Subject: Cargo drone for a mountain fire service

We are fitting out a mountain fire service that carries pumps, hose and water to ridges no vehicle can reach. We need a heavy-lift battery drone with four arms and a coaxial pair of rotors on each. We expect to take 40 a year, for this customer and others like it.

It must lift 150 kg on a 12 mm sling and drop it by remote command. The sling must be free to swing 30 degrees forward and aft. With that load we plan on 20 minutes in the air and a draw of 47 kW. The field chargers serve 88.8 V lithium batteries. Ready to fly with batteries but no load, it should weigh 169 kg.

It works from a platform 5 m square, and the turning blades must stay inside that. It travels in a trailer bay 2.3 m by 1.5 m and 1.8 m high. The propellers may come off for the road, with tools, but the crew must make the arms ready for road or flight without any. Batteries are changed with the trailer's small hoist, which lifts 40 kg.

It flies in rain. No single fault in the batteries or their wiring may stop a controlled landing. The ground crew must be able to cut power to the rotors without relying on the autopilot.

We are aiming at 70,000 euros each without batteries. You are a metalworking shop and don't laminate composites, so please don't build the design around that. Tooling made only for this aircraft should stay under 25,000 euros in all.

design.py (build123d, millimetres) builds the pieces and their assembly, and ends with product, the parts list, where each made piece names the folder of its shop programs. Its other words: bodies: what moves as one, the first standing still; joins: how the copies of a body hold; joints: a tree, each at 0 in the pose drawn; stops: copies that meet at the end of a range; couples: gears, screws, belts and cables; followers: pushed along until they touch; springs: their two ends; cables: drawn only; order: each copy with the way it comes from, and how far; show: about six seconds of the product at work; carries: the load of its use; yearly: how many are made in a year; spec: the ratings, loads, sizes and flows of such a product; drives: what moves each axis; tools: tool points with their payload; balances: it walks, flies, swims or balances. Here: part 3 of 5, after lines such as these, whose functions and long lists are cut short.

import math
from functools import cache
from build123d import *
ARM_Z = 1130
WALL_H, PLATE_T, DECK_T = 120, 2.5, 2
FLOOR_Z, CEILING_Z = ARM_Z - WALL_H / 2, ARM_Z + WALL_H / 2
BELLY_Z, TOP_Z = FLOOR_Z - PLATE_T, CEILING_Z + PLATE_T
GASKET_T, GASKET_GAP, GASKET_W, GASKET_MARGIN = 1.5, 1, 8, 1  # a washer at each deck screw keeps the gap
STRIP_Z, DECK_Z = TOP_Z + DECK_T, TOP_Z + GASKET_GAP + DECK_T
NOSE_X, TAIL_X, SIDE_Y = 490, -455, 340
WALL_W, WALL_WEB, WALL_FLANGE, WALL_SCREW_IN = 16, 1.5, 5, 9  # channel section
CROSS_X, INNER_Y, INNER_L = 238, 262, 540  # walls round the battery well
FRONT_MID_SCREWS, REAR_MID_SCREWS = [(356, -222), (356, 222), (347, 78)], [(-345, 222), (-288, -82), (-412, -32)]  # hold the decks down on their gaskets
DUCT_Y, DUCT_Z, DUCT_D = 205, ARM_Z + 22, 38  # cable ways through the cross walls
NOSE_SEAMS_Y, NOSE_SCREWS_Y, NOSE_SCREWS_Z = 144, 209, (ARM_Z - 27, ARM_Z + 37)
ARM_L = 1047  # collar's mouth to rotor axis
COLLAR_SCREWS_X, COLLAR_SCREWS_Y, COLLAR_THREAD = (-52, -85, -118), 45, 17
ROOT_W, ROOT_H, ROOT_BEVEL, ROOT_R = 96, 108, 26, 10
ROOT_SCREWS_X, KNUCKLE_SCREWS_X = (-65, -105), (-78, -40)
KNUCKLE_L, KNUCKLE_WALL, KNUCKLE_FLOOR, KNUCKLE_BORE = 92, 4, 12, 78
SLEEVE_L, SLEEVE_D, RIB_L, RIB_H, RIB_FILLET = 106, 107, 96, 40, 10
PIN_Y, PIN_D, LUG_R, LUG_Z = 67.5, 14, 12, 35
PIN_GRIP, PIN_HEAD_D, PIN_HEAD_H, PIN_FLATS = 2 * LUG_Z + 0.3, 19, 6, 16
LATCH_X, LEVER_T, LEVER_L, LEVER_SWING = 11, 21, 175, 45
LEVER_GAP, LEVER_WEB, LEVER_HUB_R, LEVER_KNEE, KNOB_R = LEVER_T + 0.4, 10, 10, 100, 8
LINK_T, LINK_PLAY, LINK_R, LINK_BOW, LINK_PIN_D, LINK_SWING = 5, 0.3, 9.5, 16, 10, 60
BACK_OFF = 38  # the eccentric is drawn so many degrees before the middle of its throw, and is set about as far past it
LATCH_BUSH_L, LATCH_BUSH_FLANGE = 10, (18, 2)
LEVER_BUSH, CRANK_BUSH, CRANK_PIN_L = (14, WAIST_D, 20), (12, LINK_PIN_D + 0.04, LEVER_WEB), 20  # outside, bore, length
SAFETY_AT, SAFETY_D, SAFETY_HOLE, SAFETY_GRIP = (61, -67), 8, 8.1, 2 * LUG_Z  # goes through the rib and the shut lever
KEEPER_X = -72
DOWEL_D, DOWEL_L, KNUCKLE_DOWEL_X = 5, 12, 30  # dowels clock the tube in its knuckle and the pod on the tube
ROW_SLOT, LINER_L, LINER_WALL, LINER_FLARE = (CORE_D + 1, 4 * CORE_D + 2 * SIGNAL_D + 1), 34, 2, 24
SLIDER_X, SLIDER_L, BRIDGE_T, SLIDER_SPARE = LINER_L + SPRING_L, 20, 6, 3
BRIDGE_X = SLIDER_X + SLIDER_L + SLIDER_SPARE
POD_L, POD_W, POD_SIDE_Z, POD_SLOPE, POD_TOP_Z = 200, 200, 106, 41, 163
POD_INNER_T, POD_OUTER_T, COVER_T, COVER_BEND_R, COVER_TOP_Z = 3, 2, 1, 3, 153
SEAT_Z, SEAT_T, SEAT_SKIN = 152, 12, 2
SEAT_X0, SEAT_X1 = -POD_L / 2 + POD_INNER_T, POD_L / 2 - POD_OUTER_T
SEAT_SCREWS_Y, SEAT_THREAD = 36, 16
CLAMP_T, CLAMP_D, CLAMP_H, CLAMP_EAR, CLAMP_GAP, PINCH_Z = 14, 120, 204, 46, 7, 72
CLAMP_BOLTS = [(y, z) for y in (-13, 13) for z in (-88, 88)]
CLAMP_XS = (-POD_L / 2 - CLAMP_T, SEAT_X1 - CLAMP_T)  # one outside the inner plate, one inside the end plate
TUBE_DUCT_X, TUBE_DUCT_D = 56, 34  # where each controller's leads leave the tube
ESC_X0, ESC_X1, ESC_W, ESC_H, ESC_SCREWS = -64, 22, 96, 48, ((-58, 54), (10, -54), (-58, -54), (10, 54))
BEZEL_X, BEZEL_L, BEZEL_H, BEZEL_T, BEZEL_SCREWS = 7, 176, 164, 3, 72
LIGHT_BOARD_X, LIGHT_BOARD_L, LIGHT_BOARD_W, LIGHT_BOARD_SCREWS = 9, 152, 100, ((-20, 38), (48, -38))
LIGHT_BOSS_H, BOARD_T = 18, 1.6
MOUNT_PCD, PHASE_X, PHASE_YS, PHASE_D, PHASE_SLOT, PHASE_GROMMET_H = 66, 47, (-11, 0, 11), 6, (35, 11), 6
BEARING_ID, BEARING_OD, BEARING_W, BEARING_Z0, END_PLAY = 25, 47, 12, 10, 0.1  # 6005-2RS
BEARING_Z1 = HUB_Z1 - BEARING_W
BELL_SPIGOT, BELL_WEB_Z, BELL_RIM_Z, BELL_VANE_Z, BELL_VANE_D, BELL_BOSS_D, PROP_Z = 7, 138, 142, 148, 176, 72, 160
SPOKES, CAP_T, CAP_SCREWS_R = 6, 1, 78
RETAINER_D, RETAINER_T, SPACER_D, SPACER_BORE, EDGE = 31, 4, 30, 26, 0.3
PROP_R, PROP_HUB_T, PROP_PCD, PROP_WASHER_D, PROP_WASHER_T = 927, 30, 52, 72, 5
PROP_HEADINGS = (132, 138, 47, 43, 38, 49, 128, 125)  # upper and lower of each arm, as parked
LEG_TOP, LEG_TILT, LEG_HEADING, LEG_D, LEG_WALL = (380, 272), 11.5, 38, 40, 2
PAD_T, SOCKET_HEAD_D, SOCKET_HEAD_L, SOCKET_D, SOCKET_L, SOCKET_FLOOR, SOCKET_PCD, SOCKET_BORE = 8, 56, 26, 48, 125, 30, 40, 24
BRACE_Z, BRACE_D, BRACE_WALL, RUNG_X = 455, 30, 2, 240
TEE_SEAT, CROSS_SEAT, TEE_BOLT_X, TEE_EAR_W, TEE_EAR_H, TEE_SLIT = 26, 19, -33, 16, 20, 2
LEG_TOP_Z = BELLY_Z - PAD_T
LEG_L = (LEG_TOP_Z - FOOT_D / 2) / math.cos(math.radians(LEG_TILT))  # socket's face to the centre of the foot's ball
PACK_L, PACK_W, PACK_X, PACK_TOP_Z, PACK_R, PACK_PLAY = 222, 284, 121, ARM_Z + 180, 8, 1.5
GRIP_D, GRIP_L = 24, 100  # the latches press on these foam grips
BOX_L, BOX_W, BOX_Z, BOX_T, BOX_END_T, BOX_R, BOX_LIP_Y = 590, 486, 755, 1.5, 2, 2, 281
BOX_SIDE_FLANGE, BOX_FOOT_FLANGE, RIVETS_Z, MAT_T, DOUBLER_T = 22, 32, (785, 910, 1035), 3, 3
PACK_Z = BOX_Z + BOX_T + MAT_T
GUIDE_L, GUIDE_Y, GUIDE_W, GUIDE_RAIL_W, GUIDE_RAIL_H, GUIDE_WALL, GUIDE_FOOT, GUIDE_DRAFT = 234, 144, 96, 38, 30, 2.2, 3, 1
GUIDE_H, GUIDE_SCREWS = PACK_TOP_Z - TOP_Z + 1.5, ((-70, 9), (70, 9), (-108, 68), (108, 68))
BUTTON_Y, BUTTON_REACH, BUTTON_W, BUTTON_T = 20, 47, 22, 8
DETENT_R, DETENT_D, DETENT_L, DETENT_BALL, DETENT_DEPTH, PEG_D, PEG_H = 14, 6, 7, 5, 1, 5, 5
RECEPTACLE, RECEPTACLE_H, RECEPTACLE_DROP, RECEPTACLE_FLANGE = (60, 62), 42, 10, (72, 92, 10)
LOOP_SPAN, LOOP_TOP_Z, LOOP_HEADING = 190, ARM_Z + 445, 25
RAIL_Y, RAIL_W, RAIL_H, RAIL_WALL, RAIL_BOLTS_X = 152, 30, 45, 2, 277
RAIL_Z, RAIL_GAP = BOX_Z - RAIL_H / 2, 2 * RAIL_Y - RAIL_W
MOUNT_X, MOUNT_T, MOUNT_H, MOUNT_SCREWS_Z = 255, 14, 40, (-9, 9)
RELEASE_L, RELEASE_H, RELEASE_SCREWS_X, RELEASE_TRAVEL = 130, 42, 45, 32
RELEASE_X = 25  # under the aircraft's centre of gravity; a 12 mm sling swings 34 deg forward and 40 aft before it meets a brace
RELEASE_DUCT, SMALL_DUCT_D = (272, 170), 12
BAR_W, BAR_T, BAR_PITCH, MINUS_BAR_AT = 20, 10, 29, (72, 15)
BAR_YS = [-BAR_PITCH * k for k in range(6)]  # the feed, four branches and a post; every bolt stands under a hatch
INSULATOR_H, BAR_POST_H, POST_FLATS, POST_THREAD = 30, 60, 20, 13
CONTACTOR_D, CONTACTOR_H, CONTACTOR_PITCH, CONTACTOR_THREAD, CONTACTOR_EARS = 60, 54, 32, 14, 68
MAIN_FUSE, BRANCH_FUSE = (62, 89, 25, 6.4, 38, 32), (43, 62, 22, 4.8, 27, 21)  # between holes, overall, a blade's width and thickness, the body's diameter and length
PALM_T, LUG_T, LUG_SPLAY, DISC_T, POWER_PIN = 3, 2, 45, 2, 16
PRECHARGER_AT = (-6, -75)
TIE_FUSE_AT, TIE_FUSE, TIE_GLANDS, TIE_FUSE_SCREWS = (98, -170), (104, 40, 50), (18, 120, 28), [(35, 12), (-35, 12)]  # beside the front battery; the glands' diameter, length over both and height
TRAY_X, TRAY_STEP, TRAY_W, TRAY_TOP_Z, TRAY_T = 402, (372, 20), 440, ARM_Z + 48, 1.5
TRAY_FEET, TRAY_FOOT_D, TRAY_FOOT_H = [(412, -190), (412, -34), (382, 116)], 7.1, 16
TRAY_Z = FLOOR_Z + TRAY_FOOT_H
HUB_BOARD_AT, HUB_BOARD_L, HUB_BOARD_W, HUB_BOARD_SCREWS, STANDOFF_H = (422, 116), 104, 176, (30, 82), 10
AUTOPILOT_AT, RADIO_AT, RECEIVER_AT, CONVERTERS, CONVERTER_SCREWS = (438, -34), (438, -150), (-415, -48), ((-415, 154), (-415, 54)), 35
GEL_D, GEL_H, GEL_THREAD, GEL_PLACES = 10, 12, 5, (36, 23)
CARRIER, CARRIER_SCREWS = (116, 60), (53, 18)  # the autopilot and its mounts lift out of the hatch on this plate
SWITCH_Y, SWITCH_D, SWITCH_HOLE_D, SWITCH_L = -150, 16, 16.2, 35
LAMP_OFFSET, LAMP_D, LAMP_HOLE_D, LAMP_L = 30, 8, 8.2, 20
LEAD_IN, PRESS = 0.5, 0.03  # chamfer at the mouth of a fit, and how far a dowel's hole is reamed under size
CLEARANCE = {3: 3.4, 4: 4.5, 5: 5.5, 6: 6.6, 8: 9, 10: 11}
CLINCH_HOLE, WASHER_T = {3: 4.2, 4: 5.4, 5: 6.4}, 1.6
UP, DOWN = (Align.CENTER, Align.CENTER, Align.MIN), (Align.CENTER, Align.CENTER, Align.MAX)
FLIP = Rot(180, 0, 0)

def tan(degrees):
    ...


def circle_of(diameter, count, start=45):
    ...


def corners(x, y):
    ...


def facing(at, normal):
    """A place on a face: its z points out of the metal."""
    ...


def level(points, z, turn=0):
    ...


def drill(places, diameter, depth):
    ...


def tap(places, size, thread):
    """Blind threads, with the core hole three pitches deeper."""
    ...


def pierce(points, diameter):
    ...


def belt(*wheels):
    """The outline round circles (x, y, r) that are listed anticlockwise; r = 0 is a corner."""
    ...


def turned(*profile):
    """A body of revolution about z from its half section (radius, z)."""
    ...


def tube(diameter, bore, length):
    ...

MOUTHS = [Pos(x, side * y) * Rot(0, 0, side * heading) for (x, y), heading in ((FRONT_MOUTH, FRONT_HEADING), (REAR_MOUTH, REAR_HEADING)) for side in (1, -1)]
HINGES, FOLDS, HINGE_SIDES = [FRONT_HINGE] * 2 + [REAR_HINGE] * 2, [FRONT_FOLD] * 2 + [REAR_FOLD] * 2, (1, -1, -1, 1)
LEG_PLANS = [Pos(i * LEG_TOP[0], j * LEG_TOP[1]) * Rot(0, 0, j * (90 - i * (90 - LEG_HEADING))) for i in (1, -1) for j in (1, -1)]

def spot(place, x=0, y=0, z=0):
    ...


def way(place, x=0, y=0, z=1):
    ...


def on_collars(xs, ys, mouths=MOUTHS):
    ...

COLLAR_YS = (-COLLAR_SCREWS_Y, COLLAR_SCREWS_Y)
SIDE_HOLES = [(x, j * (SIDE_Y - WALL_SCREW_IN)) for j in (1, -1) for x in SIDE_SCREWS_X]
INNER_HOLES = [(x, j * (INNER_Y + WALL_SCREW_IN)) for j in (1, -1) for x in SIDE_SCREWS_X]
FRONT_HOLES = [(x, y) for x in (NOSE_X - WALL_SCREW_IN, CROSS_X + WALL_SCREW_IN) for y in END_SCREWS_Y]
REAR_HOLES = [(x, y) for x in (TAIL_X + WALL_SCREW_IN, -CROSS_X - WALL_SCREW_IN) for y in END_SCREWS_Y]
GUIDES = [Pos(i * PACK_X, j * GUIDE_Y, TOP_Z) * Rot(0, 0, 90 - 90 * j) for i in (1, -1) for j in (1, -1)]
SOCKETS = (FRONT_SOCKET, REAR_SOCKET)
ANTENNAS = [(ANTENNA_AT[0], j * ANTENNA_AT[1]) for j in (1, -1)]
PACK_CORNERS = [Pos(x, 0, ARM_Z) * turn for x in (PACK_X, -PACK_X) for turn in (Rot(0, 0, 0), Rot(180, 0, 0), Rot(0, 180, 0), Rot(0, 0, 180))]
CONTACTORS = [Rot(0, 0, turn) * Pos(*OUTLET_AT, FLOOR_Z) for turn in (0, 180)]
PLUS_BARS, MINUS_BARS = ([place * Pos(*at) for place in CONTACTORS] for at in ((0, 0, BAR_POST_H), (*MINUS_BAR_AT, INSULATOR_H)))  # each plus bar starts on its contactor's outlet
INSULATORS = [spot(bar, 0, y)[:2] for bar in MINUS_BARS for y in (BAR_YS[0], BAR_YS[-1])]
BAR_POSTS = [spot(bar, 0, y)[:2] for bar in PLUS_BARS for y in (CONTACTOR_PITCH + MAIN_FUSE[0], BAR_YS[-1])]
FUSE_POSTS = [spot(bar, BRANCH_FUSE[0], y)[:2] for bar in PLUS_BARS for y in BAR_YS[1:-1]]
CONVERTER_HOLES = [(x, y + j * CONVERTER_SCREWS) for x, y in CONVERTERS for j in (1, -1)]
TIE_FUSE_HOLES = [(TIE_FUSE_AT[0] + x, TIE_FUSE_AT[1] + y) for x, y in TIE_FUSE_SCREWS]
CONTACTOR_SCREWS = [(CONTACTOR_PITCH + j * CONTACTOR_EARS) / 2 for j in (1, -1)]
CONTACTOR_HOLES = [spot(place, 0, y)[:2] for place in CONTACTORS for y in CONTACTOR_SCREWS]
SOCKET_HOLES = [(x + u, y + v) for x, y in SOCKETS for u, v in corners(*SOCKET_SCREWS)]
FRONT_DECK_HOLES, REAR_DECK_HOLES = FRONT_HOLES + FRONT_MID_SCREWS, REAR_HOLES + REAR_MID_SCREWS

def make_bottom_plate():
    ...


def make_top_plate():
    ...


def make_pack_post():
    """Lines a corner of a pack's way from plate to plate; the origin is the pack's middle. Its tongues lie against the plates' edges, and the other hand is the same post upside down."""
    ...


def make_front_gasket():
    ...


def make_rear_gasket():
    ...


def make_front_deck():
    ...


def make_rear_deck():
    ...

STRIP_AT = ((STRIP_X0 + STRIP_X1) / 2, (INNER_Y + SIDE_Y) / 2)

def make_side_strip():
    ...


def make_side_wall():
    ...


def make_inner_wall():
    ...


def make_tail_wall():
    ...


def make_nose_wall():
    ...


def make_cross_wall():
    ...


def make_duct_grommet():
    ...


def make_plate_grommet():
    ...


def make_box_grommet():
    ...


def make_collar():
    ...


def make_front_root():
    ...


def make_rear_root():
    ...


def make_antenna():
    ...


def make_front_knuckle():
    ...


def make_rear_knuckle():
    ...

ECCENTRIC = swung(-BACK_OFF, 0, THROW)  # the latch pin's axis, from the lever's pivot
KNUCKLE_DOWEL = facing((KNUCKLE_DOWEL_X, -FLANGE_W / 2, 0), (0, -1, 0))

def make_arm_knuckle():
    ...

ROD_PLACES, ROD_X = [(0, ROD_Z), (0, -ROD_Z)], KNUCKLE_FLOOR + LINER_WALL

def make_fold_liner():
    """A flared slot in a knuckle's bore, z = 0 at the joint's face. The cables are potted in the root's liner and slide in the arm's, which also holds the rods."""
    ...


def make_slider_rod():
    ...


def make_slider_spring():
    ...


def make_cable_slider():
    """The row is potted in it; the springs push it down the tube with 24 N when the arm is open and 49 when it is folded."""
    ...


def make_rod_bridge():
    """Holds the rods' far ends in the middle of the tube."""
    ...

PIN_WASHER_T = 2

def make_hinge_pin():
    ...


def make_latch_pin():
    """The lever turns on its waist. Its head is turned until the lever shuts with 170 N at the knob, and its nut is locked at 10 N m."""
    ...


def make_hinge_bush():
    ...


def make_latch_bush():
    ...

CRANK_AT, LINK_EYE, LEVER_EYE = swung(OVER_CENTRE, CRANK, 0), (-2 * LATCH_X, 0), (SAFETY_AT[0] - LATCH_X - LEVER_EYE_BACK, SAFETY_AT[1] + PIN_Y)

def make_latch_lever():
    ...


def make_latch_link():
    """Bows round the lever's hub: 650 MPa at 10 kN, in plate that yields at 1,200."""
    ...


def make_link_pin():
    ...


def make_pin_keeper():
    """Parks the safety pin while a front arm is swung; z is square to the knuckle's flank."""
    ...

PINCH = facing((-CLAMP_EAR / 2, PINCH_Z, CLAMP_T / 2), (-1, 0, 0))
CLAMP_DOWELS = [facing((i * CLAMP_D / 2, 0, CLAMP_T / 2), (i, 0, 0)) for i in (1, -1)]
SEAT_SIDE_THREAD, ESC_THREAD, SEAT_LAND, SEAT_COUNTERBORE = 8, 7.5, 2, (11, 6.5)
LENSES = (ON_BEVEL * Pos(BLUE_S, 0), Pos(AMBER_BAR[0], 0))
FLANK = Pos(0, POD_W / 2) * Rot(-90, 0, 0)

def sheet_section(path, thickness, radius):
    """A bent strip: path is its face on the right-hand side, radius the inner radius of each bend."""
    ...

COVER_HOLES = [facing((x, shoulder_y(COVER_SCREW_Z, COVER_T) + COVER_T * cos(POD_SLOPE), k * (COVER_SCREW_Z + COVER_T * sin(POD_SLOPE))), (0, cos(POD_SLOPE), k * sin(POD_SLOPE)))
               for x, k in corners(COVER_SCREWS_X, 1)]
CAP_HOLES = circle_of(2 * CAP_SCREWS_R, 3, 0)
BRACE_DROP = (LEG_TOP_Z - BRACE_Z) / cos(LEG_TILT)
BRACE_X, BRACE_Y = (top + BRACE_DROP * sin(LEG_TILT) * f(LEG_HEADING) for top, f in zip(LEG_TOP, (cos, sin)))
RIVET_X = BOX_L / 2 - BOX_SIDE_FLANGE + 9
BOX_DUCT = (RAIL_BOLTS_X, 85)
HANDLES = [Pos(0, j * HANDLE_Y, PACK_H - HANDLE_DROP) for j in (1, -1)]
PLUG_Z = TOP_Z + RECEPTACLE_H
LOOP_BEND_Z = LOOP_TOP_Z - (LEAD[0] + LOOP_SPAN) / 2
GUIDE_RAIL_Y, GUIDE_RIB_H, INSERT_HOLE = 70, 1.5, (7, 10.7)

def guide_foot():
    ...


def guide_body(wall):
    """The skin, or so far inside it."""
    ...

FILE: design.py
def guide_skin():
    """One peg stops the latch both shut and open, and a dimple takes its detent at each place."""
    peg = (BUTTON_W + PEG_D) / 2
    with BuildPart() as p:
        add(guide_body(0))
        extrude(guide_foot(), GUIDE_FOOT, dir=(0, 0, 1), taper=GUIDE_DRAFT)
        drill([(0, BUTTON_Y, GUIDE_H)], *INSERT_HOLE)
        with Locations((-peg, BUTTON_Y - peg, GUIDE_H)):
            Cone(PEG_D / 2, PEG_D / 2 - PEG_H * tan(GUIDE_DRAFT), PEG_H, align=UP)
        with Locations(*level([(0, BUTTON_Y + DETENT_R), (-DETENT_R, BUTTON_Y)], GUIDE_H + DETENT_BALL / 2 - DETENT_DEPTH)):
            Sphere(DETENT_BALL / 2, mode=Mode.SUBTRACT)
    return p.part


def make_battery_guide():
    """Stands on the top plate with y = 0 toward the battery; hollow from below."""
    with BuildPart() as p:
        add(guide_skin())
        add(guide_body(GUIDE_WALL), mode=Mode.SUBTRACT)
        with Locations((0, BUTTON_Y, GUIDE_H - GUIDE_WALL)):
            Cone(6.5, 6.8, 10.5, align=DOWN)
        with BuildSketch(Plane.XY.offset(GUIDE_H - GUIDE_WALL)):  # a rib ties the boss to the wall
            with Locations((0, 3)):
                Rectangle(1.8, GUIDE_RAIL_Y - GUIDE_RAIL_W / 2 - 3, align=(Align.CENTER, Align.MIN))
        extrude(amount=20, dir=(0, 0, -1), taper=0.6)
        drill([(0, BUTTON_Y, GUIDE_H)], *INSERT_HOLE)
        drill(level(GUIDE_SCREWS, GUIDE_FOOT), CLEARANCE[5], GUIDE_FOOT)
    return p.part


def make_battery_latch():
    r = BUTTON_W / 2
    with BuildPart() as p:
        with BuildSketch():
            add(belt((0, DETENT_R, r), (0, r - BUTTON_REACH, r)))
            pierce([(0, 0)], 8.3)
            pierce([(0, DETENT_R)], DETENT_D - PRESS)
        extrude(amount=BUTTON_T)
    return p.part


def make_detent():
    bore = DETENT_BALL / 2 + 0.05
    return turned((bore, 0), (DETENT_D / 2, 0), (DETENT_D / 2, DETENT_L - 0.5), (DETENT_D / 2 - 0.5, DETENT_L), (0, DETENT_L), (0, DETENT_L - 1), (bore, DETENT_L - 1))


def make_detent_ball():
    with BuildPart() as p:
        Sphere(DETENT_BALL / 2)
    return p.part


LATCH_STACK = 10  # the shoulder's length: latch, washer and play


def make_latch_screw():
    with BuildPart() as p:
        add(turned((0, -LATCH_STACK - 9), (3, -LATCH_STACK - 9), (3, -LATCH_STACK), (4, -LATCH_STACK), (4, 0), (7, 0), (7, 4), (6, 5), (0, 5)))
        hex_socket(4, 5, 3)
    return p.part


RAIL_TOP_HOLES = [(i * RAIL_BOLTS_X, 0) for i in (1, -1)]
RAIL_SCREWS = [(i * MOUNT_X, z) for i in (1, -1) for z in MOUNT_SCREWS_Z] + [(RELEASE_X + i * RELEASE_SCREWS_X, 0) for i in (1, -1)]
RAIL_SIDE_HOLES = RAIL_SCREWS + [(-x, z) for x, z in RAIL_SCREWS[-2:]]  # one rail serves both sides
RAIL_ACCESS = {8: 15, 6: 12}
RAIL_HOLES = (([facing((x, y, -RAIL_H / 2), (0, 0, -1)) for x, y in RAIL_TOP_HOLES], 8, RAIL_H), ([facing((x, RAIL_W / 2, z), (0, 1, 0)) for x, z in RAIL_SIDE_HOLES], 6, RAIL_W))


def make_payload_rail():
    """+y is the outer flank, with the holes for the key."""
    with BuildPart() as p:
        with BuildSketch(Plane.YZ):
            RectangleRounded(RAIL_W, RAIL_H, 3)
            RectangleRounded(RAIL_W - 2 * RAIL_WALL, RAIL_H - 2 * RAIL_WALL, 0.5, mode=Mode.SUBTRACT)
        extrude(amount=BOX_L / 2, both=True)
        for places, size, depth in RAIL_HOLES:
            drill(places, RAIL_ACCESS[size], RAIL_WALL + 1)
            drill(places, CLEARANCE[size], depth)
    return p.part


MOUNT_TAPS = [facing((i * RAIL_GAP / 2, y, 0), (i, 0, 0)) for i in (1, -1) for y in MOUNT_SCREWS_Z]


MOUNT_HOLES, MOUNT_THREAD = ((-36, -10), (36, -10)), 12


def mount_outline():
    with BuildSketch() as s:
        Rectangle(RAIL_GAP, MOUNT_H)
        with Locations(*[(x, -MOUNT_H / 2) for x in (-100, -60, 60, 100)]):
            RectangleRounded(22, 16, 5.5, mode=Mode.SUBTRACT)
        with Locations((-72, 5), (72, 5), (0, 5)):
            SlotOverall(58, 16, mode=Mode.SUBTRACT)
    return s.sketch


def make_pod_mount():
    """A cross bar that takes a mission pod; drawn lying flat, +y up."""
    with BuildPart() as p:
        extrude(mount_outline(), MOUNT_T / 2, both=True)
        drill(level(MOUNT_HOLES, MOUNT_T / 2), CLEARANCE[8], MOUNT_T)
        tap(MOUNT_TAPS, 6, MOUNT_THREAD)
    return p.part


# The load's ring hangs on a beam, a fifth of the way from its pivot to the pin that holds its tail. That pin bears 295 N of the 1,470, and is drawn with 330 N if it runs dry
BEAM_PIVOT, BEAM_R, BEAM_W, BEAM_DROP = (-20, -10), 7, 12, 90
RELEASE_PIN_AT, RELEASE_PIN_D, RELEASE_PIN_L = (-12, 80, -12), 8, 40
BEAM_TOP, BEAM_TAIL = BEAM_PIVOT[1] + BEAM_R, RELEASE_PIN_AT[1] + 6


def make_load_release():
    pivot = Pos(0, *BEAM_PIVOT) * Rot(0, 90, 0)
    with BuildPart() as p:
        Box(RELEASE_L, RAIL_GAP, RELEASE_H)
        chamfer(p.edges().filter_by(Axis.Y), 5)
        with Locations((0, 0, 10)):
            Box(RELEASE_L, 22, RELEASE_H, align=DOWN, mode=Mode.SUBTRACT)
        with Locations((0, BEAM_PIVOT[0] - BEAM_R, BEAM_TOP)):
            Box(BEAM_W + 0.4, BEAM_TAIL - BEAM_PIVOT[0] + BEAM_R + 2, RELEASE_H, align=(Align.CENTER, Align.MIN, Align.MAX), mode=Mode.SUBTRACT)
        with Locations(pivot):
            Cylinder(BEAM_R + 0.5, BEAM_W + 0.4, mode=Mode.SUBTRACT)
            Cylinder(3.5, BEAM_W + 2)
        with Locations(facing(RELEASE_PIN_AT, (1, 0, 0))):
            Cylinder(RELEASE_PIN_D / 2 + 0.05, RELEASE_PIN_L + RELEASE_TRAVEL, align=UP, mode=Mode.SUBTRACT)
        drill([facing((x, j * RAIL_GAP / 2, 0), (0, j, 0)) for x, j in corners(RELEASE_SCREWS_X, 1)], 6, 14)
    return p.part


def make_load_beam():
    low, seat = BEAM_PIVOT[1] - BEAM_R, RELEASE_PIN_AT[2] + RELEASE_PIN_D / 2
    with BuildPart() as p:
        with BuildSketch(Plane.YZ):
            Polygon((BEAM_PIVOT[0], low), (10, low), (BEAM_TAIL - 14, seat), (BEAM_TAIL, seat), (BEAM_TAIL, BEAM_TOP), (BEAM_PIVOT[0], BEAM_TOP), align=None)
            with Locations(BEAM_PIVOT):
                Circle(BEAM_R)
            pierce([BEAM_PIVOT], 7.1)
        extrude(amount=BEAM_W / 2, both=True)
    return p.part


def make_release_pin():
    with BuildPart() as p:
        Cylinder(RELEASE_PIN_D / 2, RELEASE_PIN_L, align=UP)
    return p.part


# ================================================================ Electrics
BAR_ENDS = (BAR_YS[-1] - BAR_W / 2, BAR_W / 2)
BAR_BOLT_HOLES, BAR_TAPS = (level([(0, y) for y in ys], BAR_T) for ys in ((BAR_YS[0], BAR_YS[-1]), BAR_YS[1:-1]))


def make_bus_bar():
    with BuildPart() as p:
        with Locations((0, sum(BAR_ENDS) / 2, 0)):
            Box(BAR_W, BAR_ENDS[1] - BAR_ENDS[0], BAR_T, align=UP)
        drill(BAR_BOLT_HOLES, CLEARANCE[8], BAR_T)
        drill(BAR_TAPS, 8, BAR_T)
    return p.part


CONTACTOR_TERMINALS = [(0, 0), (0, CONTACTOR_PITCH)]  # outlet, inlet
CONTACTOR_PLUG = (-15, CONTACTOR_PITCH / 2 - CONTACTOR_D / 2, 42)

def make_contactor():
    with BuildPart() as p:
        with Locations((0, CONTACTOR_PITCH / 2)):
            Cylinder(CONTACTOR_D / 2, CONTACTOR_H, align=UP)
        fillet(p.edges().sort_by(Axis.Z)[-1], 3)
        with BuildSketch():
            with Locations((0, CONTACTOR_PITCH / 2)):
                SlotCenterToCenter(CONTACTOR_EARS, 14, rotation=90)
        extrude(amount=12)
        with Locations(*CONTACTOR_TERMINALS):
            Cylinder(BAR_W / 2, BAR_POST_H, align=UP)
        with Locations(facing(CONTACTOR_PLUG, (0, -1, 0))):
            Cylinder(5, 12, align=DOWN)
        drill(level(CONTACTOR_TERMINALS, BAR_POST_H), 8, CONTACTOR_THREAD)
        drill([Pos(0, y) * FLIP for y in CONTACTOR_SCREWS], 5, 11)
    return p.part


def insulator(height):
    with BuildPart() as p:
        with BuildSketch():
            RegularPolygon(POST_FLATS / 2, 6, major_radius=False, rotation=30)
        extrude(amount=height)
        drill([Pos(0, 0, height), FLIP], 8, POST_THREAD)
    return p.part


CORE_LUG, TIE_LUG, FEED_LUG = (LUG_T, 15, 6, 11, 28), (PALM_T, 20, 7.5, 13, 34), (PALM_T, 24, 9.5, 16, 39)  # the palm's thickness and width; the barrel's radius, start and end


def cable_lug(thickness, width, r, start, end):
    """For an M8 bolt; the barrel points along y."""
    with BuildPart() as p:
        with BuildSketch():
            with Locations((0, (start - 4) / 2)):
                RectangleRounded(width, start + 14, 5)
            pierce([(0, 0)], 8.4)
        extrude(amount=thickness)
        with Locations(facing((0, start, r), (0, 1, 0))):
            Cylinder(r - 0.3, end - start, align=UP)
    return p.part


def blade_fuse(pitch, length, width, thickness, diameter, body):
    """The origin is under its first hole, and the second lies along y."""
    with BuildPart() as p:
        with BuildSketch():
            with Locations((0, pitch / 2)):
                RectangleRounded(width, length, 2)
            pierce([(0, 0), (0, pitch)], 8.7)
        extrude(amount=thickness)
        with Locations(Pos(0, pitch / 2, thickness / 2) * Rot(90, 0, 0)):
            Cylinder(diameter / 2, body)
    return p.part


def make_main_fuse():
    return blade_fuse(*MAIN_FUSE)


def make_branch_fuse():
    return blade_fuse(*BRANCH_FUSE)


def make_tie_fuse():
    """A fuse in its sealed holder, with a cable gland at each end; the lid faces the battery well."""
    diameter, length, z = TIE_GLANDS
    with BuildPart() as p:
        with BuildSketch():
            RectangleRounded(*TIE_FUSE[:2], 5)
        extrude(amount=TIE_FUSE[2])
        chamfer(p.edges().group_by(Axis.Z)[-1], 1.5)
        with Locations(facing((0, 0, z), (1, 0, 0))):
            Cylinder(diameter / 2, length)
        drill([Pos(x, y) * FLIP for x, y in TIE_FUSE_SCREWS], 5, 11)
    return p.part


def make_armed_lamp():
    r = LAMP_D / 2
    return turned((0, -LAMP_L), (r - 1, -LAMP_L), (r - 1, -12), (r, -12), (r, 0), (r + 1.5, 0), (r + 1.5, 2), (r - 1, 4), (0, 4.5))


def make_arming_switch():
    r = SWITCH_D / 2
    return turned((0, -SWITCH_L), (r - 1, -SWITCH_L), (r - 1, -14), (r, -14), (r, 0), (r + 3, 0), (r + 3, 2), (r + 2, 3), (5.05, 3), (5.05, -9), (0, -9))


def make_switch_barrel():
    """The key comes out in both places."""
    with BuildPart() as p:
        with Locations((0, 0, 3)):
            Cylinder(5, 12, align=DOWN)
            Box(6, 1.6, 10, align=DOWN, mode=Mode.SUBTRACT)
    return p.part


TRAY_WALL_X = NOSE_X - WALL_WEB
HUB_POSTS = [(HUB_BOARD_AT[0] + x, HUB_BOARD_AT[1] + y) for x, y in corners(*HUB_BOARD_SCREWS)]
ON_CARRIER = Pos(*AUTOPILOT_AT, TRAY_Z - TRAY_T + STANDOFF_H) * Rot(0, 0, 90)
CARRIER_POSTS = [spot(ON_CARRIER, *at)[:2] for at in corners(*CARRIER_SCREWS)]


def make_avionics_tray():
    with BuildPart() as p:
        section = sheet_section([(TRAY_STEP[0], TRAY_Z - TRAY_T), (TRAY_WALL_X, TRAY_Z - TRAY_T), (TRAY_WALL_X, TRAY_TOP_Z)], TRAY_T, TRAY_T)
        extrude(Plane.XZ * section, TRAY_W / 2, both=True)
        with BuildSketch(Plane.XY.offset(TRAY_Z)):
            with Locations((TRAY_X, TRAY_STEP[1])):
                RectangleRounded(TRAY_X, TRAY_W, 6, align=(Align.MAX, Align.MAX))
        extrude(amount=-TRAY_T, mode=Mode.SUBTRACT)
        drill([facing((TRAY_WALL_X, j * NOSE_SCREWS_Y, z), (1, 0, 0)) for j in (1, -1) for z in NOSE_SCREWS_Z], CLINCH_HOLE[5], TRAY_T)
        drill(level(TRAY_FEET, TRAY_Z), TRAY_FOOT_D, TRAY_T)
        drill(level(HUB_POSTS + CARRIER_POSTS, TRAY_Z), CLINCH_HOLE[3], TRAY_T)
        with BuildSketch(Plane.YZ.offset(TRAY_WALL_X)):
            with Locations((-95, ARM_Z + 6), (95, ARM_Z + 6)):
                RectangleRounded(170, 56, 10)
        extrude(amount=-TRAY_T, mode=Mode.SUBTRACT)
    return p.part


def make_autopilot_carrier():
    with BuildPart() as p:
        with BuildSketch():
            RectangleRounded(*CARRIER, 5)
            pierce(corners(*CARRIER_SCREWS) + corners(*GEL_PLACES), CLEARANCE[3])
        extrude(amount=TRAY_T)
    return p.part


def make_hub_board():
    with BuildPart() as p:
        with BuildSketch():
            RectangleRounded(HUB_BOARD_L, HUB_BOARD_W, 3)
            pierce(corners(*HUB_BOARD_SCREWS), 3.2)
        extrude(amount=BOARD_T)
    return p.part


def module(length, width, height, fins=0):
    """A sealed bought module with two sockets on its lid."""
    with BuildPart() as p:
        with BuildSketch():
            RectangleRounded(length, width, 5)
        extrude(amount=height)
        chamfer(p.edges().group_by(Axis.Z)[-1], 1.5)
        with Locations((0, width / 2 - 12, height), (0, 12 - width / 2, height)):
            Box(length - 20, 10, 5, align=UP)
        if fins:
            with Locations((0, 0, height)):
                with GridLocations(6, 0, fins, 1):
                    Box(2, width - 44, 5, align=UP)
    return p.part


AUTOPILOT, RADIO, RECEIVER, CONVERTER, PRECHARGER = (90, 64, 24), (70, 100, 26), (46, 76, 20), (46, 96, 28), (44, 56, 20)


def make_autopilot():
    with BuildPart() as p:
        add(module(*AUTOPILOT))
        drill(level(corners(*GEL_PLACES), 0, 180), 3, GEL_THREAD + 1)
    return p.part


def make_gel_mount():
    """On four of these the autopilot rings at 15 Hz and feels a tenth of the blades' beat."""
    return turned((1.5, 0), (GEL_D / 2, 0), (GEL_D / 2, GEL_H), (1.5, GEL_H), (1.5, GEL_H + GEL_THREAD), (0, GEL_H + GEL_THREAD), (0, GEL_THREAD + 0.5), (1.5, GEL_THREAD + 0.5))


def make_radio():
    return module(*RADIO, fins=9)


def make_rtk_receiver():
    return module(*RECEIVER)


def make_precharger():
    return module(*PRECHARGER)


def make_converter():
    with BuildPart() as p:
        add(module(*CONVERTER, fins=6))
        drill([Pos(0, j * CONVERTER_SCREWS) * FLIP for j in (1, -1)], 5, 11)
    return p.part


# ================================================================ Standard parts
def hex_socket(across, top, depth):
    with BuildSketch(Plane.XY.offset(top)) as s:
        RegularPolygon(across / 2, 6, major_radius=False)
    extrude(s.sketch, -depth, mode=Mode.SUBTRACT)


def screw(standard, d, length):
    head, high, key = {"ISO4762": {5: (8.5, 5, 4), 6: (10, 6, 5), 8: (13, 8, 6)},
                       "ISO7380": {3: (5.7, 1.65, 2), 4: (7.6, 2.2, 2.5), 5: (9.5, 2.75, 3), 6: (10.5, 3.3, 4), 8: (14, 4.4, 5)}}[standard][d]
    crown = [(head / 2, high - 0.1 * d), (head / 2 - 0.1 * d, high)] if standard == "ISO4762" else [(head / 2, 0.25 * high), (0.41 * head, 0.65 * high), (0.25 * head, high)]
    with BuildPart() as p:
        add(turned((0, -length), (d / 2, -length), (d / 2, 0), (head / 2, 0), *crown, (0, high)))
        hex_socket(key, high, 0.55 * high)
    return p.part


def tapping_screw(d, length, head, high):
    return turned((0, -length), (0.1 * d, -length), (d / 2, 0.8 * d - length), (d / 2, 0), (head / 2, 0), (head / 2, 0.55 * high), (0.33 * head, high), (0, high))


def nut(d, across, high, collar=0):
    with BuildPart() as p:
        with BuildSketch():
            RegularPolygon(across / 2, 6, major_radius=False)
        extrude(amount=high)
        if collar:
            Cylinder(0.47 * across, high + collar, align=UP)
        Cylinder(d / 2, high + collar, align=UP, mode=Mode.SUBTRACT)
    return p.part


def clinch_nut(d, body):
    shank = CLINCH_HOLE[d] / 2
    return turned((d / 2, -0.9), (shank, -0.9), (shank, 0), (body / 2, 0), (body / 2, 2), (d / 2, 2))


def dowel(d, length):
    return turned((0, 0), (d / 2 - 0.5, 0), (d / 2, 0.5), (d / 2, length - 0.5), (d / 2 - 0.5, length), (0, length))


def rivet(grip):
    return turned((0, -grip - 2.4), (2.4, -grip - 1.6), (3.5, -grip), (2, -grip), (2, 0), (3.5, 0), (2.4, 1.6), (0, 2.4))


# ================================================================ Where every copy stands
ARMS = [Pos(0, 0, ARM_Z) * mouth for mouth in MOUTHS]
JOINTS = [arm * Pos(hinge, 0) for arm, hinge in zip(ARMS, HINGES)]
KNUCKLES = [joint * Rot(90 - 90 * side, 0, 0) for joint, side in zip(JOINTS, HINGE_SIDES)]
PINS = [joint * Pos(0, side * PIN_Y) for joint, side in zip(JOINTS, HINGE_SIDES)]
LATCHES = [joint * Pos(0, -side * PIN_Y) for joint, side in zip(JOINTS, HINGE_SIDES)]
CATCHES = [latch * Pos(LATCH_X + ECCENTRIC[0], side * ECCENTRIC[1]) * Rot(0, 0, 90 - side * (90 + BACK_OFF)) for latch, side in zip(LATCHES, HINGE_SIDES)]
LEVERS = [knuckle * Pos(LATCH_X, -PIN_Y) for knuckle in KNUCKLES]
ALONG_ARMS = [joint * Plane.YZ.location for joint in JOINTS]
PODS = [arm * Pos(ARM_L, 0) for arm in ARMS]
HALVES = [pod * Rot(turn, 0, 0) for pod in PODS for turn in (0, 180)]  # upper, lower
MOTORS = [half * Pos(0, 0, SEAT_Z) for half in HALVES]
ROTORS = [Pos(*spot(PODS[m // 2])) * Rot(0, 0, heading) * Rot(180 * (m % 2), 0, 0) * Pos(0, 0, SEAT_Z) for m, heading in enumerate(PROP_HEADINGS)]
SPINS = (-1, 1, 1, -1, 1, -1, -1, 1)  # seen from above, 1 is anticlockwise
PROPS = [rotor * Pos(0, 0, PROP_Z + PROP_HUB_T / 2) * Rot(180 * (m % 2), 0, 0) for m, rotor in enumerate(ROTORS)]
LIGHTS = [half * FLANK for half in HALVES]
ACROSS = Plane.YZ.location
POD_FACES = [pod * Pos(-POD_L / 2, 0) * ACROSS for pod in PODS]
CLAMPS = [pod * Pos(x, 0) * ACROSS for pod in PODS for x in CLAMP_XS]  # inner, outer
SAFETIES = [joint * Pos(SAFETY_AT[0], side * SAFETY_AT[1], RIB_H / 2) for joint, side in zip(JOINTS, HINGE_SIDES)]
LEGS = [Pos(0, 0, LEG_TOP_Z) * plan * Rot(0, -LEG_TILT, 0) for plan in LEG_PLANS]
TEES = [Plane(spot(leg, z=-BRACE_DROP), x_dir=Vector(-i, 0, 0).project_to_plane(Plane(leg.position * 0, z_dir=way(leg))), z_dir=way(leg)).location for leg, i in zip(LEGS, (1, 1, -1, -1))]
BOX_ENDS = [Pos(i * BOX_L / 2, 0, BOX_Z) * Rot(0, 0, 90 - 90 * i) for i in (1, -1)]
LOOPS = [Pos(*socket) * Rot(0, 0, turn + LOOP_HEADING) for socket, turn in zip(SOCKETS, (0, 180))]
BUTTONS = [guide * Pos(0, BUTTON_Y, GUIDE_H) for guide in GUIDES]
PACKS = level([(PACK_X, 0), (-PACK_X, 0)], PACK_Z)
MAIN_FUSES = [bar * Pos(*CONTACTOR_TERMINALS[1]) for bar in PLUS_BARS]
BRANCHES = [(bay, y, (1 if n < 2 else -1) * (1 - 2 * bay), n in (1, 2)) for bay in (0, 1) for n, y in enumerate(BAR_YS[1:-1])]  # bay, place on the bars, side of its arm, for the lower motor?
BRANCH_FUSES = [PLUS_BARS[bay] * Pos(0, y, BAR_T) * Rot(0, 0, -90) for bay, y, _, _ in BRANCHES]
PLUS_LUGS = [fuse * Pos(0, BRANCH_FUSE[0], BRANCH_FUSE[3]) for fuse in BRANCH_FUSES]
MINUS_LUGS = [MINUS_BARS[bay] * Pos(0, y, BAR_T) * Rot(0, 0, side * (1 - 2 * bay) * LUG_SPLAY - 90) for bay, y, side, _ in BRANCHES]
POWER_PINS = [(x - i * POWER_PIN, y + i * POWER_PIN) for i in (1, -1) for x, y in SOCKETS]  # plus front and rear, minus front and rear
FEED_SEATS = [fuse * Pos(0, MAIN_FUSE[0], MAIN_FUSE[3]) for fuse in MAIN_FUSES] + [bar * Pos(0, 0, BAR_T) for bar in MINUS_BARS]
FEEDS = [Pos(*spot(seat, z=PALM_T)) * Rot(0, 0, round(math.degrees(math.atan2(y - seat.position.Y, x - seat.position.X))) - 90) * Rot(0, 180, 0) for seat, (x, y) in zip(FEED_SEATS, POWER_PINS)]
TIES = [PLUS_BARS[0] * Pos(0, BAR_YS[-1], BAR_T) * Rot(0, 0, 96), MINUS_BARS[0] * Pos(0, BAR_YS[-1], BAR_T) * Rot(0, 0, 120),
        PLUS_BARS[1] * Pos(0, 0, BAR_T) * Rot(0, 0, 40), FEED_SEATS[3] * Pos(0, 0, PALM_T) * Rot(0, 0, 30)]
# Every bolt presses metal on metal through a disc spring, which keeps 7 kN on the joint as it warms and settles
TERMINALS = {name: [place * Pos(0, 0, rise) for places, rise in stacks for place in places] for name, stacks in {
    "Bar bolt": ((PLUS_BARS[:1], BAR_T), (TIES[:3], PALM_T)),
    "Post bolt": (([bar * Pos(0, BAR_YS[-1]) for bar in (PLUS_BARS[1], MINUS_BARS[1])], BAR_T), (MAIN_FUSES, MAIN_FUSE[3])),
    "Branch fuse screw": ((BRANCH_FUSES, BRANCH_FUSE[3]),),
    "Main fuse bolt": ((FEED_SEATS[:2], PALM_T),),
    "Feed bolt": ((FEED_SEATS[2:3], PALM_T),),
    "Tie bolt": ((TIES[3:], PALM_T),),
    "Plus lug bolt": ((PLUS_LUGS, LUG_T),),
    "Lug screw": ((MINUS_LUGS, LUG_T),)}.items()}
PRECHARGERS = [place * Pos(*PRECHARGER_AT) for place in CONTACTORS]
SWITCH = facing((TAIL_X, SWITCH_Y, ARM_Z), (-1, 0, 0))
LAMPS = [facing((TAIL_X, SWITCH_Y + j * LAMP_OFFSET, ARM_Z), (-1, 0, 0)) for j in (1, -1)]
DECK_HOLES, ON_GEL = FRONT_DECK_HOLES + REAR_DECK_HOLES, ON_CARRIER * Pos(0, 0, TRAY_T + GEL_H)
ON_RELEASE = Pos(RELEASE_X, 0, RAIL_Z)
HUB_BOARD = Pos(*HUB_BOARD_AT, TRAY_Z - TRAY_T + STANDOFF_H)
LIGHT_BOARDS = [light * Pos(0, 0, -LIGHT_BOSS_H - BOARD_T) for light in LIGHTS]
LIGHT_PLUG = (2, -38)


def each(frames, *places):
    return [frame * place for frame in frames for place in places]


AT = {
    "Bottom plate": [Pos(0, 0, BELLY_Z)],
    "Top plate": [Pos(0, 0, CEILING_Z)],
    "Side wall": [Pos(0, j * SIDE_Y, ARM_Z) * Rot(90 - 90 * j, 0, 0) * Rot(0, 0, 180) for j in (1, -1)],
    "Inner wall": [Pos(0, j * INNER_Y, ARM_Z) * Rot(0, 0, 90 - 90 * j) for j in (1, -1)],
    "Cross wall": [Pos(i * CROSS_X, 0, ARM_Z) * Rot(0, 0, -90 * i) for i in (1, -1)],
    "Nose wall": [Pos(NOSE_X, 0, ARM_Z) * Rot(0, 0, 90)],
    "Tail wall": [Pos(TAIL_X, 0, ARM_Z) * Rot(0, 0, -90)],
    "Plate grommet": [Pos(*RELEASE_DUCT, BELLY_Z)],
    "Box grommet": [Pos(*BOX_DUCT, BOX_Z)],
    "Duct grommet": [facing((i * CROSS_X, j * DUCT_Y, DUCT_Z), (i, 0, 0)) for i in (1, -1) for j in (1, -1)],
    "Collar": ARMS,
    "Front root": ARMS[:2],
    "Rear root": ARMS[2:],
    "Pack post": PACK_CORNERS,
    "Front deck": [Pos(0, 0, TOP_Z + GASKET_GAP)],
    "Rear deck": [Pos(0, 0, TOP_Z + GASKET_GAP)],
    "Front gasket": [Pos(0, 0, TOP_Z + GASKET_GAP - GASKET_T)],
    "Rear gasket": [Pos(0, 0, TOP_Z + GASKET_GAP - GASKET_T)],
    "Deck washer": level(DECK_HOLES, TOP_Z),
    "Deck nut": level(FRONT_MID_SCREWS + REAR_MID_SCREWS, CEILING_Z, 180),
    "Side strip": [Pos(i * STRIP_AT[0], j * STRIP_AT[1], TOP_Z + DECK_T / 2) * Rot(90 - 90 * j, 90 - 90 * i, 0) * Pos(0, 0, -DECK_T / 2) for i, j in corners(1, 1)],
    "Wall screw": level(SIDE_HOLES + FRONT_HOLES + REAR_HOLES, BELLY_Z, 180),
    "Deck screw": level(DECK_HOLES, DECK_Z),
    "Strip screw": level(SIDE_HOLES + INNER_HOLES, STRIP_Z),
    "Collar screw": level(on_collars(COLLAR_SCREWS_X[:1], COLLAR_YS), BELLY_Z, 180) + level(on_collars(COLLAR_SCREWS_X, COLLAR_YS), TOP_Z),
    "Root screw": level(on_collars(ROOT_SCREWS_X, [0]), TOP_Z),
    "Antenna": level(ANTENNAS, TOP_Z),
    "Antenna nut": level(ANTENNAS, CEILING_Z, 180),
    "Front knuckle": KNUCKLES[:2],
    "Rear knuckle": KNUCKLES[2:],
    "Knuckle screw": each(JOINTS, *[facing((x, 0, k * (ROOT_H / 2 + KNUCKLE_WALL)), (0, 0, k)) for k in (1, -1) for x in KNUCKLE_SCREWS_X]),
    "Pin keeper": each(KNUCKLES[:2], Pos(KEEPER_X, -ROOT_W / 2 - KNUCKLE_WALL) * Rot(90, 0, 0)),
    "Arm knuckle": KNUCKLES,
    "Root liner": each(JOINTS, Rot(0, 0, 180) * ACROSS),
    "Arm liner": ALONG_ARMS,
    "Slider rod": each(ALONG_ARMS, *level(ROD_PLACES, ROD_X)),
    "Slider spring": each(ALONG_ARMS, *level(ROD_PLACES, LINER_L)),
    "Cable slider": each(ALONG_ARMS, Pos(0, 0, SLIDER_X)),
    "Rod bridge": each(ALONG_ARMS, Pos(0, 0, BRIDGE_X)),
    "Knuckle dowel": each(KNUCKLES, KNUCKLE_DOWEL * Pos(0, 0, -DOWEL_L)),
    "Hinge bush": each(PINS, Pos(0, 0, RIB_H / 2), Pos(0, 0, -RIB_H / 2) * FLIP),
    "Hinge pin": each(PINS, Pos(0, 0, LUG_Z)),
    "Hinge washer": each(PINS, Pos(0, 0, LUG_Z - PIN_GRIP) * FLIP),
    "Hinge nut": each(PINS, Pos(0, 0, LUG_Z - PIN_GRIP - PIN_WASHER_T) * FLIP),
    "Latch lever": LEVERS,
    "Lever bush": each(LEVERS, Pos(0, 0, -LEVER_BUSH[2] / 2)),
    "Crank bush": each(LEVERS, Pos(*CRANK_AT, -LEVER_WEB / 2)),
    "Latch link": each(LEVERS, Pos(0, 0, -LEVER_WEB / 2 - LINK_PLAY - LINK_T), Pos(0, 0, LEVER_WEB / 2 + LINK_PLAY)),
    "Crank pin": each(LEVERS, Pos(*CRANK_AT, -CRANK_PIN_L / 2)),
    "Latch pin": each(CATCHES, Pos(0, 0, RIB_H / 2)),
    "Latch bush": each(CATCHES, Pos(0, 0, -RIB_H / 2) * FLIP),
    "Latch washer": each(CATCHES, Pos(0, 0, -RIB_H / 2 - LATCH_BUSH_FLANGE[1]) * FLIP),
    "Latch nut": each(CATCHES, Pos(0, 0, -RIB_H / 2 - LATCH_BUSH_FLANGE[1] - WASHER_T) * FLIP),
    "Link pin": each(LATCHES, Pos(-LATCH_X, 0, RIB_H / 2)),
    "Safety pin": SAFETIES,
    "Front arm tube": each(KNUCKLES[:2], Pos(KNUCKLE_FLOOR, 0) * ACROSS),
    "Rear arm tube": each(KNUCKLES[2:], Pos(KNUCKLE_FLOOR, 0) * ACROSS),
    "Pod inner plate": POD_FACES,
    "Pod end plate": each(PODS, Pos(SEAT_X1, 0) * ACROSS),
    "Tube clamp": CLAMPS,
    "Clamp dowel": each(CLAMPS, *[place * Pos(0, 0, -DOWEL_L) for place in CLAMP_DOWELS]),
    "Clamp bolt": each(CLAMPS[::2], *level(CLAMP_BOLTS, 0, 180)),
    "Clamp nut": each(POD_FACES, *level(CLAMP_BOLTS, POD_INNER_T)),
    "End bolt": each(CLAMPS[1::2], *level(CLAMP_BOLTS, CLAMP_T + POD_OUTER_T)),
    "End nut": each(CLAMPS[1::2], *level(CLAMP_BOLTS, 0, 180)),
    "Pinch screw": each(CLAMPS, PINCH),
    "Tube grommet": each(HALVES, Pos(TUBE_DUCT_X, 0)),
    "Motor seat": MOTORS,
    "Seat screw": each(MOTORS, *[facing((i * POD_L / 2, y, -SEAT_T / 2), (i, 0, 0)) for i, y in corners(1, SEAT_SCREWS_Y)]),
    "Speed controller": each(MOTORS, Pos(0, 0, -SEAT_T)),
    "Controller screw": each(MOTORS, *level(ESC_SCREWS, -SEAT_T - 4, 180)),
    "Pod cover": HALVES,
    "Cover screw": each(HALVES, *COVER_HOLES),
    "Light bezel": LIGHTS,
    "Bezel screw": each(LIGHTS, *[Pos(BEZEL_X, j * BEZEL_SCREWS, BEZEL_T + 2) for j in (1, -1)]),
    "Bezel nut": each(LIGHTS, *[Pos(BEZEL_X, j * BEZEL_SCREWS, -COVER_T) * FLIP for j in (1, -1)]),
    "Blue lens": each(LIGHTS, LENSES[0]),
    "Amber lens": each(LIGHTS, LENSES[1]),
    "Light board": LIGHT_BOARDS,
    "Light board screw": each(LIGHT_BOARDS, *level(LIGHT_BOARD_SCREWS, 0, 180)),
    "Motor foot": MOTORS,
    "Phase grommet": each(MOTORS, Pos(PHASE_X, 0, -PHASE_GROMMET_H / 2)),
    "Stator hub": MOTORS,
    "Motor screw": each(MOTORS, *level(circle_of(MOUNT_PCD, 4), SEAT_COUNTERBORE[1] - SEAT_T, 180)),
    "Stator core": MOTORS,
    "Stator winding": MOTORS,
    "Bearing outer ring": each(MOTORS, Pos(0, 0, BEARING_Z0), Pos(0, 0, BEARING_Z1)),
    "Bearing inner ring": each(MOTORS, Pos(0, 0, BEARING_Z0), Pos(0, 0, BEARING_Z1)),
    "Bearing spacer": each(MOTORS, Pos(0, 0, BEARING_Z0 + BEARING_W)),
    "Rotor shaft": ROTORS,
    "Shaft retainer": each(ROTORS, Pos(0, 0, BEARING_Z0 - RETAINER_T)),
    "Retainer screw": each(ROTORS, Pos(0, 0, BEARING_Z0 - RETAINER_T) * FLIP),
    "Rotor bell": ROTORS,
    "Rotor can": ROTORS,
    "Magnet ring": ROTORS,
    "Rotor cap": each(ROTORS, Pos(0, 0, BELL_VANE_Z)),
    "Cap screw": each(ROTORS, *level(CAP_HOLES, BELL_VANE_Z + CAP_T)),
    "Propeller CCW": [at for at, spin in zip(PROPS, SPINS) if spin > 0],
    "Propeller CW": [at for at, spin in zip(PROPS, SPINS) if spin < 0],
    "Propeller washer": each(ROTORS, Pos(0, 0, PROP_Z + PROP_HUB_T)),
    "Propeller screw": each(ROTORS, *level(circle_of(PROP_PCD, 4), PROP_Z + PROP_HUB_T + PROP_WASHER_T)),
    "Front leg pad": [Pos(0, 0, BELLY_Z - PAD_T / 2) * mouth * Rot(turn, 0, 0) for mouth, turn in zip(MOUTHS[:2], (0, 180))],
    "Rear leg pad": [Pos(0, 0, BELLY_Z - PAD_T / 2) * mouth * Rot(turn, 0, 0) for mouth, turn in zip(MOUTHS[2:], (0, 180))],
    "Pad screw": level(on_collars(COLLAR_SCREWS_X[1:], COLLAR_YS), LEG_TOP_Z, 180),
    "Leg socket": LEGS,
    "Socket screw": each(LEG_PLANS, *level(circle_of(SOCKET_PCD, 4), BELLY_Z)),
    "Leg tube": each(LEGS, Pos(0, 0, -LEG_L)),
    "Rubber foot": each(LEGS, Pos(0, 0, -LEG_L)),
    "Leg tee": TEES,
    "Tee bolt": each(TEES, facing((TEE_BOLT_X, TEE_EAR_W / 2, 0), (0, 1, 0))),
    "Tee nut": each(TEES, facing((TEE_BOLT_X, -TEE_EAR_W / 2, 0), (0, -1, 0))),
    "Side brace": [facing((TEE_SEAT - BRACE_X, j * BRACE_Y, BRACE_Z), (1, 0, 0)) for j in (1, -1)],
    "Brace tee": [Plane((i * RUNG_X, j * BRACE_Y, BRACE_Z), x_dir=(0, -j, 0), z_dir=(1, 0, 0)).location for j in (1, -1) for i in (1, -1)],
    "Cross brace": [facing((i * RUNG_X, CROSS_SEAT - BRACE_Y, BRACE_Z), (0, 1, 0)) for i in (1, -1)],
    "Battery box": [Pos(0, 0, BOX_Z)],
    "Box end": BOX_ENDS,
    "Box rivet": [facing((i * RIVET_X, j * BOX_W / 2, z), (0, j, 0)) for j in (1, -1) for i in (1, -1) for z in RIVETS_Z],
    "Lip bar": [Pos(0, 0, BELLY_Z - BOX_T - DOUBLER_T) * Rot(0, 0, turn) for turn in (0, 180)],
    "Box screw": level(INNER_HOLES, BELLY_Z - BOX_T - DOUBLER_T, 180),
    "Battery mat": level([(PACK_X, 0), (-PACK_X, 0)], BOX_Z + BOX_T),
    "Battery": PACKS,
    "Battery handle": each(PACKS, *HANDLES),
    "Handle grip": each(PACKS, *[handle * Pos(-GRIP_L / 2, 0) * ACROSS for handle in HANDLES]),
    "Lead sleeve": LOOPS,
    "Lead grip": [loop * Pos(-LOOP_SPAN / 2, 0, LOOP_BEND_Z) * Rot(0, -turn, 0) for loop, turn in zip(LOOPS, (4, 70))],
    "Battery plug": level(SOCKETS, PLUG_Z),
    "Battery socket": level(SOCKETS, TOP_Z),
    "Battery socket screw": level(SOCKET_HOLES, TOP_Z + RECEPTACLE_FLANGE[2]),
    "Battery socket nut": level(SOCKET_HOLES, CEILING_Z, 180),
    "Battery guide": GUIDES,
    "Guide screw": each(GUIDES, *level(GUIDE_SCREWS, GUIDE_FOOT)),
    "Guide nut": each(GUIDES, *level(GUIDE_SCREWS, -PLATE_T, 180)),
    "Guide insert": BUTTONS,
    "Battery latch": BUTTONS,
    "Detent": each(BUTTONS, Pos(0, DETENT_R)),
    "Detent ball": each(BUTTONS, Pos(0, DETENT_R, DETENT_BALL / 2 - DETENT_DEPTH)),
    "Button washer": each(BUTTONS, Pos(0, 0, BUTTON_T)),
    "Latch screw": each(BUTTONS, Pos(0, 0, LATCH_STACK)),
    "Payload rail": [Pos(0, j * RAIL_Y, RAIL_Z) * Rot(0, 0, 90 - 90 * j) for j in (1, -1)],
    "Rail bolt": level(corners(RAIL_BOLTS_X, RAIL_Y), BOX_Z - RAIL_WALL, 180),
    "Rail plate": level(corners(RAIL_BOLTS_X, RAIL_Y), BOX_Z + BOX_T + BOX_END_T),
    "Rail nut": level(corners(RAIL_BOLTS_X, RAIL_Y), BOX_Z + BOX_T + BOX_END_T + DOUBLER_T),
    "Pod mount": [Pos(i * MOUNT_X, 0, RAIL_Z) * ACROSS for i in (1, -1)],

    "Rail screw": [facing((x, j * (RAIL_GAP / 2 + RAIL_WALL), RAIL_Z + z), (0, j, 0)) for j in (1, -1) for x, z in RAIL_SCREWS],
    "Load release": [ON_RELEASE],
    "Load beam": [ON_RELEASE],
    "Release pin": [ON_RELEASE * facing(RELEASE_PIN_AT, (1, 0, 0))],
    "Insulator": level(INSULATORS, FLOOR_Z),
    "Bar post": level(BAR_POSTS, FLOOR_Z),
    "Fuse post": level(FUSE_POSTS, FLOOR_Z),
    "Insulator screw": level(INSULATORS + BAR_POSTS + FUSE_POSTS, BELLY_Z, 180),
    "Contactor": CONTACTORS,
    "Contactor screw": level(CONTACTOR_HOLES, BELLY_Z, 180),
    "Precharger": PRECHARGERS,
    "Bus bar": PLUS_BARS + MINUS_BARS,
    "Main fuse": MAIN_FUSES,
    "Branch fuse": BRANCH_FUSES,
    "Tie fuse": level([TIE_FUSE_AT], FLOOR_Z),
    "Tie fuse screw": level(TIE_FUSE_HOLES, BELLY_Z, 180),
    "Plus lug": PLUS_LUGS,
    "Minus lug": MINUS_LUGS,
    "Tie lug": TIES,
    "Feed lug": FEEDS,
    "Disc spring": [place for places in TERMINALS.values() for place in places],
    **{name: each(places, Pos(0, 0, DISC_T)) for name, places in TERMINALS.items()},
    "Armed lamp": LAMPS,
    "Lamp nut": each(LAMPS, Pos(0, 0, -WALL_WEB) * FLIP),
    "Arming switch": [SWITCH],
    "Switch barrel": [SWITCH],
    "Switch nut": [SWITCH * Pos(0, 0, -WALL_WEB) * FLIP],
    "Avionics tray": [Pos(0, 0, 0)],
    "Tray nut": [facing((TRAY_WALL_X - TRAY_T, j * NOSE_SCREWS_Y, z), (-1, 0, 0)) for j in (1, -1) for z in NOSE_SCREWS_Z],
    "Tray foot": level(TRAY_FEET, TRAY_Z, 180),
    "Tray screw": [facing((NOSE_X, j * NOSE_SCREWS_Y, z), (1, 0, 0)) for j in (1, -1) for z in NOSE_SCREWS_Z] + level(TRAY_FEET, BELLY_Z, 180),
    "Standoff": level(HUB_POSTS + CARRIER_POSTS, TRAY_Z - TRAY_T),
    "Hub board": [HUB_BOARD],
    "Hub board screw": each([HUB_BOARD], *level(corners(*HUB_BOARD_SCREWS), BOARD_T)),
    "Autopilot carrier": [ON_CARRIER],
    "Carrier screw": each([ON_CARRIER], *level(corners(*CARRIER_SCREWS), TRAY_T)),
    "Gel mount": each([ON_CARRIER], *level(corners(*GEL_PLACES), TRAY_T)),
    "Gel mount screw": each([ON_CARRIER], *level(corners(*GEL_PLACES), 0, 180)),
    "Autopilot": [ON_GEL],
    "Radio": [Pos(*RADIO_AT, TRAY_Z)],
    "RTK receiver": [Pos(*RECEIVER_AT, FLOOR_Z)],
    "Converter": level(CONVERTERS, FLOOR_Z),
    "Converter screw": level(CONVERTER_HOLES, BELLY_Z, 180),
}


def placed(name, piece):
    return [place * piece for place in AT[name]]


if __name__ == "__main__":
    m3x6, m4x10, m5x8, m5x10, m5x12 = (screw("ISO7380", *size) for size in ((3, 6), (4, 10), (5, 8), (5, 10), (5, 12)))
    m8x16, m8x20, m8x25 = (screw("ISO4762", 8, length) for length in (16, 20, 25))
    m8_washer, m8_nut, core_lug = tube(16, 8.4, WASHER_T), nut(8, 13, 6.8, 2.4), cable_lug(*CORE_LUG)
    m4_clinch, m5_clinch, m6_nut, pin_5x12, liner = clinch_nut(4, 7.9), clinch_nut(5, 8.7), nut(6, 10, 5.2, 1.8), dowel(DOWEL_D, DOWEL_L), make_fold_liner()
    assembly = Compound(children=[
        *placed("Bottom plate", make_bottom_plate()),  # Bottom plate
        *placed("Top plate", make_top_plate()),  # Top plate
        *placed("Side wall", make_side_wall()),  # Side wall
        *placed("Inner wall", make_inner_wall()),  # Inner wall
        *placed("Cross wall", make_cross_wall()),  # Cross wall
        *placed("Nose wall", make_nose_wall()),  # Nose wall
        *placed("Tail wall", make_tail_wall()),  # Tail wall
        *placed("Duct grommet", make_duct_grommet()),  # Duct grommet
        *placed("Plate grommet", make_plate_grommet()),  # Plate grommet
        *placed("Box grommet", make_box_grommet()),  # Box grommet
        *placed("Pack post", make_pack_post()),  # Pack post
        *placed("Collar", make_collar()),  # Collar
        *placed("Front root", make_front_root()),  # Front root
        *placed("Rear root", make_rear_root()),  # Rear root
        *placed("Front deck", make_front_deck()),  # Front deck
        *placed("Rear deck", make_rear_deck()),  # Rear deck
        *placed("Front gasket", make_front_gasket()),  # Front gasket
        *placed("Rear gasket", make_rear_gasket()),  # Rear gasket
        *placed("Deck washer", tube(10, 5.3, GASKET_GAP)),  # Deck washer
        *placed("Deck nut", m5_clinch),  # Deck nut
        *placed("Side strip", make_side_strip()),  # Side strip
        *placed("Wall screw", m5x8),  # Wall screw
        *placed("Deck screw", m5x12),  # Deck screw
        *placed("Strip screw", m5x10),  # Strip screw
        *placed("Collar screw", screw("ISO7380", 8, 16)),  # Collar screw
        *placed("Root screw", screw("ISO7380", 5, 16)),  # Root screw
        *placed("Antenna", make_antenna()),  # Antenna
        *placed("Antenna nut", nut(10, 16, 5)),  # Antenna nut
        *placed("Front knuckle", make_front_knuckle()),  # Front knuckle
        *placed("Rear knuckle", make_rear_knuckle()),  # Rear knuckle
        *placed("Knuckle screw", screw("ISO4762", 5, 10)),  # Knuckle screw
        *placed("Pin keeper", make_pin_keeper()),  # Pin keeper
        *placed("Arm knuckle", make_arm_knuckle()),  # Arm knuckle
        *placed("Root liner", liner),  # Root liner
        *placed("Arm liner", liner),  # Arm liner
        *placed("Slider rod", make_slider_rod()),  # Slider rod
        *placed("Slider spring", make_slider_spring()),  # Slider spring
        *placed("Cable slider", make_cable_slider()),  # Cable slider
        *placed("Rod bridge", make_rod_bridge()),  # Rod bridge
        *placed("Knuckle dowel", pin_5x12),  # Knuckle dowel
        *placed("Hinge bush", make_hinge_bush()),  # Hinge bush
        *placed("Hinge pin", make_hinge_pin()),  # Hinge pin
        *placed("Hinge washer", tube(20, 10.5, PIN_WASHER_T)),  # Hinge washer
        *placed("Hinge nut", nut(10, 16, 8.4, 3)),  # Hinge nut
        *placed("Latch lever", make_latch_lever()),  # Latch lever
        *placed("Lever bush", tube(*LEVER_BUSH)),  # Lever bush
        *placed("Crank bush", tube(*CRANK_BUSH)),  # Crank bush
        *placed("Latch link", make_latch_link()),  # Latch link
        *placed("Crank pin", dowel(LINK_PIN_D, CRANK_PIN_L)),  # Crank pin
        *placed("Latch pin", make_latch_pin()),  # Latch pin
        *placed("Latch bush", make_latch_bush()),  # Latch bush
        *placed("Latch washer", m8_washer),  # Latch washer
        *placed("Latch nut", m8_nut),  # Latch nut
        *placed("Link pin", make_link_pin()),  # Link pin
